Tanker drivers, plant fitters and hire yards join and part 2 in hoses many times a day, outdoors, with gloves on and no tools. They need the female half of a cam-and-groove hose coupling, with a tail for the hose. It carries oils and non-drinking water. It gets dragged over concrete and left in the rain. The line is vented before parting, but people forget. A lever knocked partly open must therefore not release the adapter, and leftover pressure should show itself as a leak first.

Parts it must fit:

- Grooved male adapter to EN 14420-7, DN 50, entering at any angle about its axis: diameter 63.0 mm; groove taken as radius 11.1 mm, root diameter 53.5 mm, centre 21.5 mm behind the nose.
- Standard replacement gasket, 66.7 x 50.8 x 6.35 mm, changed by hand.
- Hose of 50.8 mm bore and up to 66 mm outside, held by two band clamps up to 20 mm wide.

| Item | Target or limit |
|---|---|
| Working pressure | 10 bar |
| Proof pressure, no yielding | 15 bar |
| Temperature | -20 to +80 °C |
| Clear passage | at least 36 mm |
| Length | at most 175 mm |
| Width closed, anything loose lying along the hose | at most 110 mm |
| Mass | at most 550 g |
| Hand force to close each lever, oiled or dry | at most 150 N |
| Opening pull to withstand, each lever | 150 N |
| Yearly volume | 20,000 |
| Factory cost | at most €7 |

# The design

**What the levers have to hold**

Pressure acts on the adapter's full 63.0 mm: π/4 × 63² × 1 N/mm² = 3.1 kN at 10 bar. The gasket pushes the same way. I estimate 1.5 kN for it when squeezed, still to be measured. The levers therefore hold 4.6 kN, and about 6.2 kN at proof.

The first choice is how many levers. One is cheapest, but it pulls the adapter sideways and doubles the load on its pin. Three share the load better, but need a third window that cannot be cored in line with the other two, and more parts than €7 wants to pay for. I take two, opposite each other, at 2.3 kN of axial load each. The cams bear on the groove's curved flank at about 45°, so each cam and pin carries 2.3 / sin 45° = 3.25 kN, or 4.4 kN at proof.

The seal is the standard gasket, pressed between the adapter's nose and a flat seat. The windows for the cams then lie on the dry side, with 8.9 mm of wall between them and the gasket's recess. The socket is bored 63.5 mm, and the recess 67 mm, so 1.6 mm of the gasket's rim is trapped all round. It can be folded in by hand and stays when the adapter is pulled out. Nitrile of 60 Shore A suits the oils and the temperature range.

**A cam that goes over centre, with a halt on the way**

A single-lobed cam would be simpler, but between shut and free it has no place to stop. I give the track two rises. The first is low. Behind it, about 50° from shut, is a hollow where the lever halts. The cam still reaches about 2.4 mm inside the adapter's diameter there, so the adapter is captive, while the gasket is only lightly pressed and trapped pressure can show as a leak.

The second rise draws the adapter home, then falls about 0.15 mm from its high point. At rest, with the pins' play taken up, the gasket is squeezed by 0.9 mm. The line of force then passes about 0.5 mm from the pin's centre on the closing side, so gasket and pressure both turn the lever toward shut.

This depends on where three things sit: the pivots, 37 mm from the axis and 21.5 mm from the mouth; the seat, 46.8 mm from the mouth; and the cam's profile. These get the closest control.

The lever turns 102.5° between solid stops. Open, its back lies on the window's sloping sill and the cam is clear of the bore. Shut, a flat shoulder on the cam seats on a bevel above the window. The handle is offset outward to pass the body's 74.5 mm band with about 2 mm to spare, and is 7.8 mm deep, which keeps the closed width to 96.7 mm. It leans in 2°, leaving 75 mm between the tips for a 66 mm hose. The clamp screws go a quarter turn away from the levers.

**Pins and the ears that carry them**

The pin is 6.45 mm in diameter, in double shear, and bending governs. I take each reaction 1 mm inside the ear and the load spread over the 10 mm lever. At proof the moment is 2,185 N × (5.4 + 1 - 2.5) mm = 8.5 N·m, over a section modulus of 26.3 mm³: 324 MPa. Cold-drawn stainless 304 yields at about 450; annealed wire, at about 215, would not do. A 5 mm pin would reach about 520 MPa even at 10 bar.

That sum depends on support close beside the lever. The gap between the ears is 15.5 mm at the pivots, so that the ears are not thick lumps that cast porous. With support only there, the same pin would see about 520 MPa at proof. So I add bosses inside the ears, 10.8 mm apart at the pin, which also guide the cam.

Each pin is held by a short straight knurl, 6.75 mm over its crests, in the outer 5 mm of one ear. The rest is a slip fit in the 6.5 mm holes. A clip or riveted head would do, but adds a part or an operation and something to snag. The pin ends flush.

**One body from mouth to hose tail**

A separate tail screwed into the socket would need another joint and another seal. One piece avoids both. Brass would survive knocks well, but is three times as dense, and the body is well over half of the product's mass, so a brass body alone would pass 550 g. Aluminium it is. At 20,000 a year, pressure die casting in A380 beats turning from bar or sand casting, because ears, windows, barbs and bore all come out of the die.

The die parts in the plane of the levers, with two axial cores and a slide for each window. The ears taper 10°. The bore narrows at 1° a side from each end, from 42.4 to 40.6 mm where the cores meet. The walls are 3 mm in the socket and about 4 mm along most of the tail. After blasting, the mouth, socket, recess and seat are turned in one chucking, and the pin holes are drilled and reamed from those faces. The barbs stay as cast.

The tail is 85 mm long: two barbs of 52.4 mm, which stretch the hose by 3%, each with three serrations on its collar side and about 27 mm of length for a clamp. A collar stops the hose. Overall length is 154.5 mm.

**Levers, pulls and gasket**

Contact pressure on the cam, estimated at 660 MPa, rules out aluminium levers. Stainless would work, but the cost aim points to carbon steel, zinc plated. Investment casting gives the profile, the eye for the pull and a 0.2 mm hollow across the track that beds on the round adapter. A forging would need most of that machined. Only the pivot hole is reamed, to 6.6 mm. A flange widens the handle to 15 mm for the palm.

For opening, a gloved finger needs something to hook. A finger hole in the handle would make it wider or longer, so each tip carries a loose ring, close wound from 2 mm stainless spring wire, 31 mm inside. It is wound in like a key ring and needs no welding. The gasket is compression moulded. Hose, clamps and adapter are the user's.

**Putting it together**

A ring is wound into each lever. The gasket is folded into its recess. The levers go between the ears, and both pins are driven from the same side, smooth end first, with the socket supported on a mandrel. Every coupling is then locked onto a gauge adapter.

**Check against the brief**

- *Adapter, gasket and hose:* fit by their sizes. The cam depends closely on the groove, so it must be proved on the gauge adapter. Tolerances may move the squeeze by about 0.4 mm either way.
- *10 bar:* to be tested. The pin reaches about 240 MPa.
- *15 bar without yielding:* missed by estimate at the tight end of the tolerances, and to be tested. This is the tightest point. The body's worst corner, at the windows, is estimated at 153 MPa against a yield of 160. I bevel the sill's lip to ease it. But 0.4 mm more squeeze adds about 1.5 × 0.4 / 0.9 = 0.7 kN to the 6.2 kN, which brings that corner to about 170 MPa. Before release the body must be thicker round the windows, by an amount and in places to be worked out from the stress at that corner; this adds mass.
- *-20 to +80 °C:* within nitrile's usual range; sealing when cold to be tested.
- *Passage:* met, 40.6 mm at the narrowest.
- *Length:* met, 154.5 mm.
- *Width closed:* met, 96.7 mm.
- *Mass:* met as drawn, 480 g. The model still lacks the thicker body and longer levers, which must share the 70 g left, about 32 g of it for the levers, so it is to be worked out again with them.
- *Closing force:* missed in the worst case. I estimate 65 N oiled and 143 N dry. But at the tight end of the tolerances the gasket pushes with 2.2 kN instead of 1.5, and a dry coupling needs 143 × 2.2 / 1.5 = 210 N. A galled adapter could need 220 N. A wipe of oil cures the first, but the limit holds dry too. Before release the 60 mm levers must therefore grow to at least 60 × 210 / 150 = 84 mm, which also adds mass. Open, levers of that length would reach about 4 mm past the mouth, and the coupling would stand on their tips. So their opening angle, the sill and the cam are to be worked out anew with them, once the gasket's force is measured. A galled adapter would still need 220 × 60 / 84 = 157 N; whether the limit covers one is a question for the buyer.
- *Opening pull of 150 N:* to be tested. The handle sees about 70 MPa. If one closed turn of the ring took it all, the wire would see 150 × 16.5 / π / 0.785 = 1,000 MPa, below spring-temper yield.
- *Knocked lever:* captive by shape; holding and leak warning to be tested under pressure.
- *Rain and concrete:* not shown. The body is bare aluminium round stainless pins, and the cams will wear through their zinc. Salt-spray and drag tests must settle what coating or guard is needed.
- *Cost:* not costed. Die casting, plated steel levers, plain driven pins and wound rings serve it, but the sum is to be worked out from quotes before release.

Some weak spots stay open. The cams are unhardened and will wear, so they must be hardened, to a depth still to be worked out, and cycled on an adapter. The casting may be slightly porous where ears meet band, though on the dry side; the first castings must be X-rayed there and at the corners of the windows. The serrations, at 50.7 mm, grip only once the clamps are tight. A ring can fall under an open handle and must be flipped out before closing, which the buyer has yet to agree to.

design.py (build123d, millimetres) builds the pieces and their assembly, and ends with product, the parts list, where each made piece names the folder of its shop programs. Its other words: bodies: what moves as one, the first standing still; joins: how the copies of a body hold; joints: a tree, each at 0 in the pose drawn; holds_by: the pair that keeps a setting, or hand, or load; stops: copies that meet at the end of a range; order: each copy with the way it comes from, and how far; show: about six seconds of the product at work; slack: loose by nature, but captive; along: threaded on before the wire is fixed; yearly: how many are made in a year; spec: the ratings, loads, sizes and flows of such a product.

FILE: design.py
"""Cam-and-groove coupler with hose shank, type C, 2 in (DN 50), 10 bar."""
from math import cos, pi, radians, sin, tan

from build123d import *


# Gasket and socket, for the 63.0 adapter of EN 14420-7; its groove is taken as R11.1, root 53.5, 21.5 behind the nose
GASKET_D, GASKET_BORE, GASKET_T = 66.7, 50.8, 6.35
SOCKET_BORE, LEAD_IN, MOUTH_CHAMFER = 63.5, 1, 0.5
SEAT_Z = 46.8  # with the pins' play taken up, the shut cams squeeze the gasket (60 Shore A) by 0.9 mm
RECESS_D, RECESS_W = 67, 6.4  # undercut that traps the gasket's rim

# Body, from the mouth up
RIM_D, RIM_Z, RIM_SLOPE = 74, 5.3, 3.2
WALL_D = 69.5
BAND_D, BAND_Z, BAND_SLOPE, BAND_R = 74.5, 37.7, 2.4, 2
SHOULDER_Z, SHOULDER_RISE = 50.7, 0.7
NECK_D, NECK_R = 49.2, 4.5
COLLAR_D, COLLAR_Z, COLLAR_T, COLLAR_DRAFT = 56.5, 65.6, 3.6, 0.3
EDGE_R = 0.8

# Shank for 2 in (50.8) hose: twice three serrations and a barb
ROOT_D, TIP_D = 49.5, 49
SERRATION_D, SERRATION_L = 50.7, 9.4
BARB_D, BARB_L = 52.4, 14.3
TOOTH_BACK = 0.8  # the back of each tooth slopes, for draft
TEETH = 2 * (3 * [(SERRATION_D, SERRATION_L)] + [(BARB_D, BARB_L)])
SHANK_Z = COLLAR_Z + COLLAR_T + COLLAR_DRAFT
HEIGHT = SHANK_Z + sum(length for _, length in TEETH)
BORE, FLARE_D, FLARE_L = 42.4, 44.6, 5
CORE_DRAFT = 1  # the bore narrows from both ends to where the two cores meet
WAIST_Z = (SEAT_Z + HEIGHT - FLARE_L) / 2
WAIST_D = BORE - 2 * (WAIST_Z - SEAT_Z) * tan(radians(CORE_DRAFT))
THROAT = 2  # chamfer from the seat into the bore

# Ears and windows
PIN_X, PIN_Z, PIN_HOLE, PIN_SINK = 37, 21.5, 6.5, 7
EAR_X, EAR_R, EAR_W, EAR_DRAFT, EAR_ROOT_R = 21.6, 24.7, 34.5, 10, 2
BOSS_GAP, BOSS_H, BOSS_R = 10.8, 12, 5  # bosses inside the ears guide the cam and carry the pin close beside it
WINDOW_W, WINDOW_DRAFT, WINDOW_R = 15.5, 2, 2.5  # round the bosses the ears are relieved, so that they cast sound
SILL_L, SILL_BEVEL = 4.5, 35  # the sill carries the open handle this far past the pivot, then its lip is bevelled
SLOT_Z = 42  # the slot runs out above the ears
LINTEL_Z = 31.5  # the window's upper wall at the bore

# Arm: origin on the pivot, x along the handle, z toward the lobe
ARM_T, ARM_L, ARM_EDGE = 10, 60.4, 0.5
PIVOT_HOLE = PIN_HOLE + 0.1  # the next reamer up, so that the arm runs free on the pin
ARM_DROOP, ARM_LEAN = 10.5, 2  # open, below the horizontal; shut, toward the shank, with 75 between the tips for hose and ferrule
SHUT = ARM_DROOP + 90 + ARM_LEAN
HANDLE_IN, HANDLE_OUT, CRANK_R = 3.6, 11.4, 2
HANDLE_X = 13.2  # foot of the cam's shoulder, which is flat to clear the adapter and seat on the lintel
HEEL = (-3, -HANDLE_OUT, 6)  # x, z, radius
CAM = [  # corners of the cam track: x, z, radius
    (5.7, 8.9, 6.5),  # locking rise, over 34 degrees; it ends 0.14 past its high point, so the gasket holds the arm shut
    (-2.6, 9.1, 4.5),  # low rise of the detent, 50 degrees from shut: the adapter is captive, the gasket lightly pressed
    (-6.2, 5.5, 3),  # nose and ramp that draw the adapter in, then the flat that clears the bore
]
HOLLOW, HOLLOW_R = 0.2, 45  # across the track, so that it beds on the round adapter
RUNOUT_R, RUNOUT_ARC = 10, 15
TIP_X, TIP_RISE, TIP_RAMP, TIP_LEAN, TIP_R = 50.5, 1, 4, 1.5, 5
EYE_X, EYE_Z, EYE_L, EYE_W = 52.1, -7, 6.4, 4.6  # three wires pass, and two turn over
PAD_W, PAD_T, PAD_FROM, PAD_TO, PAD_TAPER, PAD_R = 15, 1.4, 14, 55.5, 9, 2.5  # flange for the palm
POCKET_DEPTH, POCKET_R, LIP_T = 1.5, 1, 1.4  # recess for the ring in each side of the tip
HOOK_X, SCALLOP_D = 57.7, 6.8  # where the lip turns down round the tip; room in the pad for the ring to swing

# Pin: a slip fit in both ears; the knurl's sharp crests bite into the outer half of the front one
PIN_D, KNURL_H, KNURL_L = PIN_HOLE - 0.05, 0.15, 5  # crests rise above the shank as far as the grooves sink
PIN_CHAMFER, KNURL_TEETH, KNURL_LAND = 0.6, 18, 0.1

# Pull ring
RING_D, WIRE_D, RING_PITCH, RING_WRAP = 33, 2, 2.02, 995  # mean diameter; wrap in degrees
RING_START, RING_INSET = 33, 0.3  # the coil starts clear of the pad, and lies in the middle of the eye
RING_DROOP = 3

ARM_AT = Pos(PIN_X, 0, PIN_Z) * Rot(0, ARM_DROOP, 0)
ARM_SHUT = ARM_AT * Rot(0, -SHUT, 0)


def profile(corners):
    """A face from corners (x, y) or (x, y, radius)."""
    with BuildSketch() as sketch:
        with BuildLine():
            Polyline([corner[:2] for corner in corners], close=True)
        make_face()
        for x, y, radius in (corner for corner in corners if len(corner) == 3):
            fillet(sketch.vertices().sort_by_distance((x, y, 0))[0], radius)
    return sketch.sketch


def outside_corners(mouth_z):
    """The body's outer half section."""
    corners = [
        (0, mouth_z), (RIM_D / 2, mouth_z), (RIM_D / 2, RIM_Z, EDGE_R), (WALL_D / 2, RIM_Z + RIM_SLOPE, EDGE_R),
        (WALL_D / 2, BAND_Z - BAND_SLOPE, EDGE_R), (BAND_D / 2, BAND_Z, EDGE_R), (BAND_D / 2, SHOULDER_Z, BAND_R),
        (NECK_D / 2, SHOULDER_Z + SHOULDER_RISE, NECK_R), (NECK_D / 2, COLLAR_Z - COLLAR_DRAFT, EDGE_R),
        (COLLAR_D / 2, COLLAR_Z, EDGE_R), (COLLAR_D / 2, COLLAR_Z + COLLAR_T, EDGE_R), (SERRATION_D / 2, SHANK_Z, EDGE_R),
    ]
    z = SHANK_Z + SERRATION_L
    for crest_d, length in TEETH[1:]:
        corners += [(ROOT_D / 2, z - TOOTH_BACK), (crest_d / 2, z)]
        z += length
    return corners + [(TIP_D / 2, HEIGHT, EDGE_R), (0, HEIGHT)]


def slot(reach=2 * PIN_X):
    """The room between the right ears. The open handle lies on its sloping sill."""
    draft = tan(radians(WINDOW_DRAFT))
    ends = [(x, WINDOW_W / 2 + (x - PIN_X) * draft) for x in (SOCKET_BORE / 2 - 3, reach)]
    with BuildPart() as room:
        for slope in (0, SILL_BEVEL):
            with BuildPart() as channel:
                with BuildSketch():
                    add(profile([(x, -y) for x, y in ends] + ends[::-1]))
                extrude(amount=SLOT_Z, both=True)
                split(bisect_by=Plane(ARM_AT * Pos(SILL_L, 0, -HANDLE_OUT) * Rot(0, slope, 0)))
                fillet(channel.faces().sort_by(Axis.Z)[0].edges().sort_by(SortBy.LENGTH)[-2:], WINDOW_R)
    return room.part


def window():
    """The slot, less the lintel that stops the shut arm, and less the bosses round the pin."""
    root, corner = ((ARM_SHUT * Pos(x, 0, z)).position for x, z in ((HANDLE_X, -HANDLE_IN), CAM[0][:2]))
    flare = (PIN_X + BOSS_H / 2) * tan(radians(WINDOW_DRAFT))
    boss = [(-PIN_X, BOSS_H / 2 + flare), (BOSS_H / 2, BOSS_H / 2, BOSS_R)]
    with BuildPart() as kept:
        with Locations((0, 0, LINTEL_Z)):  # the band, carried down to a bevel that the cam's shoulder seats on
            Cylinder(BAND_D / 2, SHOULDER_Z - LINTEL_Z, align=(Align.CENTER, Align.CENTER, Align.MIN))
        split(bisect_by=Plane(root, z_dir=(root - corner).cross(Vector(0, 1, 0))))
        with BuildSketch(Plane(Pos(PIN_X, BOSS_GAP / 2, PIN_Z) * Rot(0, 0, WINDOW_DRAFT) * Rot(-90, 0, 0))):
            add(profile([(x, -y, *rest) for x, y, *rest in boss] + boss[::-1]))
        mirror(extrude(amount=BOSS_GAP), about=Plane.XZ)
    with BuildPart() as room:
        add(slot())
        add(kept.part, mode=Mode.SUBTRACT)
        sides = room.faces().sort_by(SortBy.AREA)[-2:]
        fillet(room.edges(Select.NEW) & sides.edges(), EDGE_R)
    return room.part


def body_outside(mouth_z=0):
    """The body with its ears and windows, before it is hollowed."""
    with BuildPart() as body:
        with BuildSketch(Plane.XZ):
            with Locations((EAR_X, PIN_Z)):
                Circle(EAR_R)
        extrude(amount=EAR_W / 2, taper=EAR_DRAFT, both=True)
        fillet(body.faces().filter_by(Axis.Y).edges(), EDGE_R)
        split(bisect_by=Plane.XY.offset(mouth_z))
        split(bisect_by=Plane.YZ.offset(EAR_X))
        mirror(about=Plane.YZ)
        with BuildSketch(Plane.XZ):
            add(profile(outside_corners(mouth_z)))
        revolve(axis=Axis.Z)
        with BuildSketch(Plane.XY.offset(RIM_Z)) as roots:  # blends from the ears into the wall
            Circle(WALL_D / 2)
            Rectangle(SOCKET_BORE + 1, EAR_W)
            fillet(roots.vertices().filter_by(lambda v: abs(v.X) < SOCKET_BORE / 2), EAR_ROOT_R)
        extrude(amount=BAND_Z - RIM_Z)
        with PolarLocations(0, 2):
            add(window(), mode=Mode.SUBTRACT)
    return body.part


def make_body():
    with BuildPart() as body:
        add(body_outside())
        chamfer(body.faces().sort_by(Axis.Z)[0].edges(), MOUTH_CHAMFER)
        with BuildSketch(Plane.XZ):  # socket, gasket recess, seat and bore
            add(profile([
                (0, 0), (SOCKET_BORE / 2 + LEAD_IN, 0), (SOCKET_BORE / 2, LEAD_IN), (SOCKET_BORE / 2, SEAT_Z - RECESS_W),
                (RECESS_D / 2, SEAT_Z - RECESS_W), (RECESS_D / 2, SEAT_Z), (BORE / 2 + THROAT, SEAT_Z), (BORE / 2, SEAT_Z + THROAT),
                (WAIST_D / 2, WAIST_Z), (BORE / 2, HEIGHT - FLARE_L), (FLARE_D / 2, HEIGHT), (0, HEIGHT),
            ]))
        revolve(axis=Axis.Z, mode=Mode.SUBTRACT)
        with Locations(Plane.XZ.offset(EAR_W / 2)):
            with Locations((PIN_X, PIN_Z), (-PIN_X, PIN_Z)):
                CounterSinkHole(PIN_HOLE / 2, PIN_SINK / 2, counter_sink_angle=90)
    return body.part


def arm_outline():
    tip_z = TIP_RISE - HANDLE_IN
    return profile([
        HEEL, (ARM_L + TIP_LEAN / 2, -HANDLE_OUT, TIP_R), (ARM_L - TIP_LEAN, tip_z, CRANK_R), (TIP_X, tip_z, CRANK_R),
        (TIP_X - TIP_RAMP, -HANDLE_IN, CRANK_R), (HANDLE_X, -HANDLE_IN, CRANK_R), *CAM,
    ])


def cam_hollow():
    """The shallow hollow along the cam track; it runs out on the shoulder and over the nose."""
    with BuildPart() as hollow:
        with BuildLine():
            track = Wire(arm_outline().edges().filter_by(lambda edge: edge.bounding_box().min.Y > CAM[-1][1] - 1))  # above the nose
            add(track)
            start = JernArc(track @ 0, -(track % 0), RUNOUT_R, RUNOUT_ARC)
            JernArc(track @ 1, track % 1, RUNOUT_R, -RUNOUT_ARC)
        with BuildSketch(Plane(start @ 1, x_dir=(0, 0, -1), z_dir=start % 1)):
            with Locations((0, HOLLOW_R - HOLLOW)):
                Circle(HOLLOW_R)
            Rectangle(ARM_T, 4 * HOLLOW, mode=Mode.INTERSECT)
        sweep()
    return Plane.XZ * hollow.part


def arm_pad():
    """The flange along the handle's back, blended into the handle's sides."""
    top = PAD_T - HANDLE_OUT
    section = [(PAD_W / 2, -HANDLE_OUT, ARM_EDGE), (PAD_W / 2, top, ARM_EDGE), (ARM_T / 2, top, EDGE_R), (ARM_T / 2, EYE_Z)]
    plan = [(PAD_FROM, ARM_T / 2 - 2 * ARM_EDGE), (PAD_FROM + PAD_TAPER, PAD_W / 2, 4 * PAD_R), (PAD_TO, PAD_W / 2, PAD_R)]
    with BuildPart() as pad:
        with BuildSketch(Plane.YZ):
            add(profile([(-y, *rest) for y, *rest in section[::-1]] + section))
        extrude(amount=ARM_L)
        with BuildSketch():
            add(profile([(x, -y, *rest) for x, y, *rest in plan] + plan[::-1]))
        extrude(amount=-HANDLE_OUT, mode=Mode.INTERSECT)
        with Locations(Plane.XZ * Pos(EYE_X, EYE_Z)):
            Cylinder(SCALLOP_D / 2, PAD_W, mode=Mode.SUBTRACT)
    return pad.part


def make_arm(pivot_d=PIVOT_HOLE):
    with BuildPart() as arm:
        with BuildSketch(Plane.XZ):
            add(arm_outline())
        extrude(amount=ARM_T / 2, both=True)
        fillet(arm.faces().filter_by(Axis.Y).edges(), ARM_EDGE)
        add(cam_hollow(), mode=Mode.SUBTRACT)
        add(arm_pad())
        floor_y, lip_z, pad_z = ARM_T / 2 - POCKET_DEPTH, TIP_RISE - HANDLE_IN - LIP_T, PAD_T - HANDLE_OUT
        with BuildSketch(Plane.XZ.offset(floor_y), Plane.XZ.offset(-floor_y - PAD_W)):  # recesses for the ring
            add(profile([
                (EYE_X, pad_z), (PAD_TO, pad_z), (PAD_TO, -HANDLE_OUT), (ARM_L + 1, -HANDLE_OUT), (ARM_L + 1, EYE_Z),
                (HOOK_X, EYE_Z, POCKET_R), (HOOK_X, lip_z, POCKET_R), (EYE_X, lip_z),
            ]))
        extrude(amount=PAD_W, mode=Mode.SUBTRACT)
        with BuildSketch(Plane.XZ):
            Circle(pivot_d / 2)
            with Locations((EYE_X, EYE_Z)):
                SlotOverall(EYE_L, EYE_W, rotation=90)
        extrude(amount=ARM_T, both=True, mode=Mode.SUBTRACT)
    return arm.part


def make_pin():
    """Along z, the knurled end on z = 0."""
    with BuildPart() as pin:
        Cylinder(PIN_D / 2, EAR_W, align=(Align.CENTER, Align.CENTER, Align.MIN))
        Cylinder(PIN_D / 2 + KNURL_H, KNURL_L, align=(Align.CENTER, Align.CENTER, Align.MIN))
        ends = pin.edges().filter_by(GeomType.CIRCLE).sort_by(Axis.Z)
        chamfer([ends[0], ends[-1]], PIN_CHAMFER)
        half_gap = (pi * PIN_D / KNURL_TEETH - KNURL_LAND) / 2
        with BuildSketch():  # straight knurl
            with PolarLocations(PIN_D / 2 + KNURL_H, KNURL_TEETH):
                Polygon((-2 * KNURL_H, 0), (0, -half_gap), (KNURL_H, 0), (0, half_gap), align=None)
        extrude(amount=KNURL_L, mode=Mode.SUBTRACT)
    return pin.part


def make_ring():
    with BuildPart() as ring:
        with BuildLine():
            coil = Helix(RING_PITCH, RING_PITCH * RING_WRAP / 360, RING_D / 2)
        with BuildSketch(Plane(coil @ 0, z_dir=coil % 0)):
            Circle(WIRE_D / 2)
        sweep(is_frenet=True)
    return ring.part


def make_gasket():
    with BuildPart() as gasket:
        with BuildSketch():
            Circle(GASKET_D / 2)
            Circle(GASKET_BORE / 2, mode=Mode.SUBTRACT)
        extrude(amount=GASKET_T)
    return gasket.part


SIDES = [Rot(0, 0, 0), Rot(0, 0, 180)]
EYE = (ARM_AT * Pos(EYE_X, 0, EYE_Z)).position
RING_RISE = RING_PITCH * (1.5 - RING_START / 360)  # from the coil's start to between the two wires in the eye
RING_AT = Pos(EYE) * Rot(0, RING_DROOP, 0) * Pos(RING_D / 2 - RING_INSET, 0, -RING_RISE) * Rot(0, 0, 180 + RING_START)

if __name__ == "__main__":
    body, gasket, arm, pin, ring = make_body(), make_gasket(), make_arm(), make_pin(), make_ring()
    assembly = Compound(children=[
        Location() * body,  # Body-1
        Pos(0, 0, SEAT_Z - GASKET_T) * gasket,  # Gasket-1
        *[side * ARM_AT * arm for side in SIDES],  # Cam arm
        *[Pos(x, -EAR_W / 2, PIN_Z) * Rot(-90, 0, 0) * pin for x in (PIN_X, -PIN_X)],  # Pivot pin
        *[side * RING_AT * ring for side in SIDES],  # Pull ring
    ])

BAR, HAND = 10, 150  # working pressure; a hand's force on each arm, in newtons
THRUST, FLANK = 3100 + 1500, radians(45)  # pressure and gasket on the adapter, in newtons; the cams take it on the groove's sloping flank
ARMS = [(1, "right", 1), (2, "left", -1)]  # copy, name, side
product = {
    "name": "Cam-and-groove coupler with hose shank, type C, 2 in",
    "yearly": 20000,
    "pieces": {
        "Body": {"folder": "body", "material": "aluminium A380", "finish": "cast aluminium"},
        "Gasket": {"folder": "gasket", "material": "rubber NBR", "finish": "black rubber"},
        "Cam arm": {"folder": "cam_arm", "material": "cast steel", "finish": "#b4d2e6 zinc steel"},  # zinc, blue passivated
        "Pivot pin": {"folder": "pivot_pin", "material": "stainless steel 304", "finish": "stainless steel"},  # cold drawn as A2-70, yield 450 MPa, never annealed
        "Pull ring": {"folder": "pull_ring", "material": "stainless spring steel 301", "finish": "polished stainless steel"},
    },
    "bodies": {
        "body": ["Body-1", "Gasket-1", "Pivot pin-1", "Pivot pin-2"],
        **{f"{name} arm": [f"Cam arm-{n}"] for n, name, _ in ARMS},
        **{f"{name} ring": [f"Pull ring-{n}"] for n, name, _ in ARMS},
    },
    "joins": [[f"Pivot pin-{n}", "Body-1", "press"] for n, _, _ in ARMS],
    "joints": [
        # Empty, an arm falls open. With an adapter in, the gasket holds it shut past centre, or at its detent
        *[{"name": f"{name} cam", "type": "hinge", "on": "body", "moves": f"{name} arm", "at": [side * PIN_X, 0, PIN_Z],
           "axis": [0, -side, 0], "range": [0, SHUT], "holds_by": "hand"} for _, name, side in ARMS],
        *[{"name": f"{name} pull", "type": "hinge", "on": f"{name} arm", "moves": f"{name} ring", "at": [side * EYE.X, 0, EYE.Z],
           "axis": [0, -side, 0], "slack": True} for _, name, side in ARMS],
    ],
    "stops": [{"joint": f"{name} cam", "at": at, "between": [f"Cam arm-{n}", "Body-1"]} for n, name, _ in ARMS for at in (0, SHUT)],
    "order": [
        {"put": ["Body-1"]},
        {"put": ["Gasket-1"], "from": [0, 0, -1], "travel": SEAT_Z + GASKET_T},  # folded, it springs into its undercut
        # Each ring is sprung open and wound through its eye like a key ring
        *[step for n, name, side in ARMS for step in (
            {"group": name, "steps": [{"put": [f"Cam arm-{n}"]}, {"put": [f"Pull ring-{n}"], "along": f"Cam arm-{n}"}]},
            {"put": [f"@{name}"], "from": [side, 0, 0], "travel": 25},
        )],
        {"put": ["Pivot pin-1", "Pivot pin-2"], "from": [0, -1, 0], "travel": EAR_W + 5},
    ],
    "spec": {
        "size": [2 * (EYE.X + RING_D + WIRE_D / 2), BAND_D, HEIGHT],
        "grams": 480,
        # The liquid comes from the adapter, whose nose presses the gasket; the adapter is sold apart.
        "flows": [{"of": "oil", "bar": BAR, "in": [0, 0, SEAT_Z - GASKET_T / 2], "out": [0, 0, HEIGHT - 2], "bore": 40}],
        "loads": [
            {"in": "Body-1", "bar": BAR},
            *[{"on": f"Cam arm-{n}", "newtons": round(THRUST / 2 / sin(FLANK)), "way": [side * cos(FLANK), 0, -sin(FLANK)],
               "at": [side * PIN_X, 0, PIN_Z]} for n, _, side in ARMS],
            *[{"joint": f"{name} cam", "newtons": HAND} for _, name, _ in ARMS],
            *[{"on": f"Pull ring-{n}", "newtons": HAND, "way": [side, 0, 0]} for n, _, side in ARMS],
        ],
    },
    "show": [
        {"move": {f"{name} {joint}": angle for _, name, _ in ARMS for joint, angle in (("cam", cam), ("pull", pull))}, "seconds": seconds}
        for cam, pull, seconds in ((SHUT, -15, 2), (SHUT, -90, 1), (SHUT - 50, -70, 1), (0, 0, 2))
    ],
}
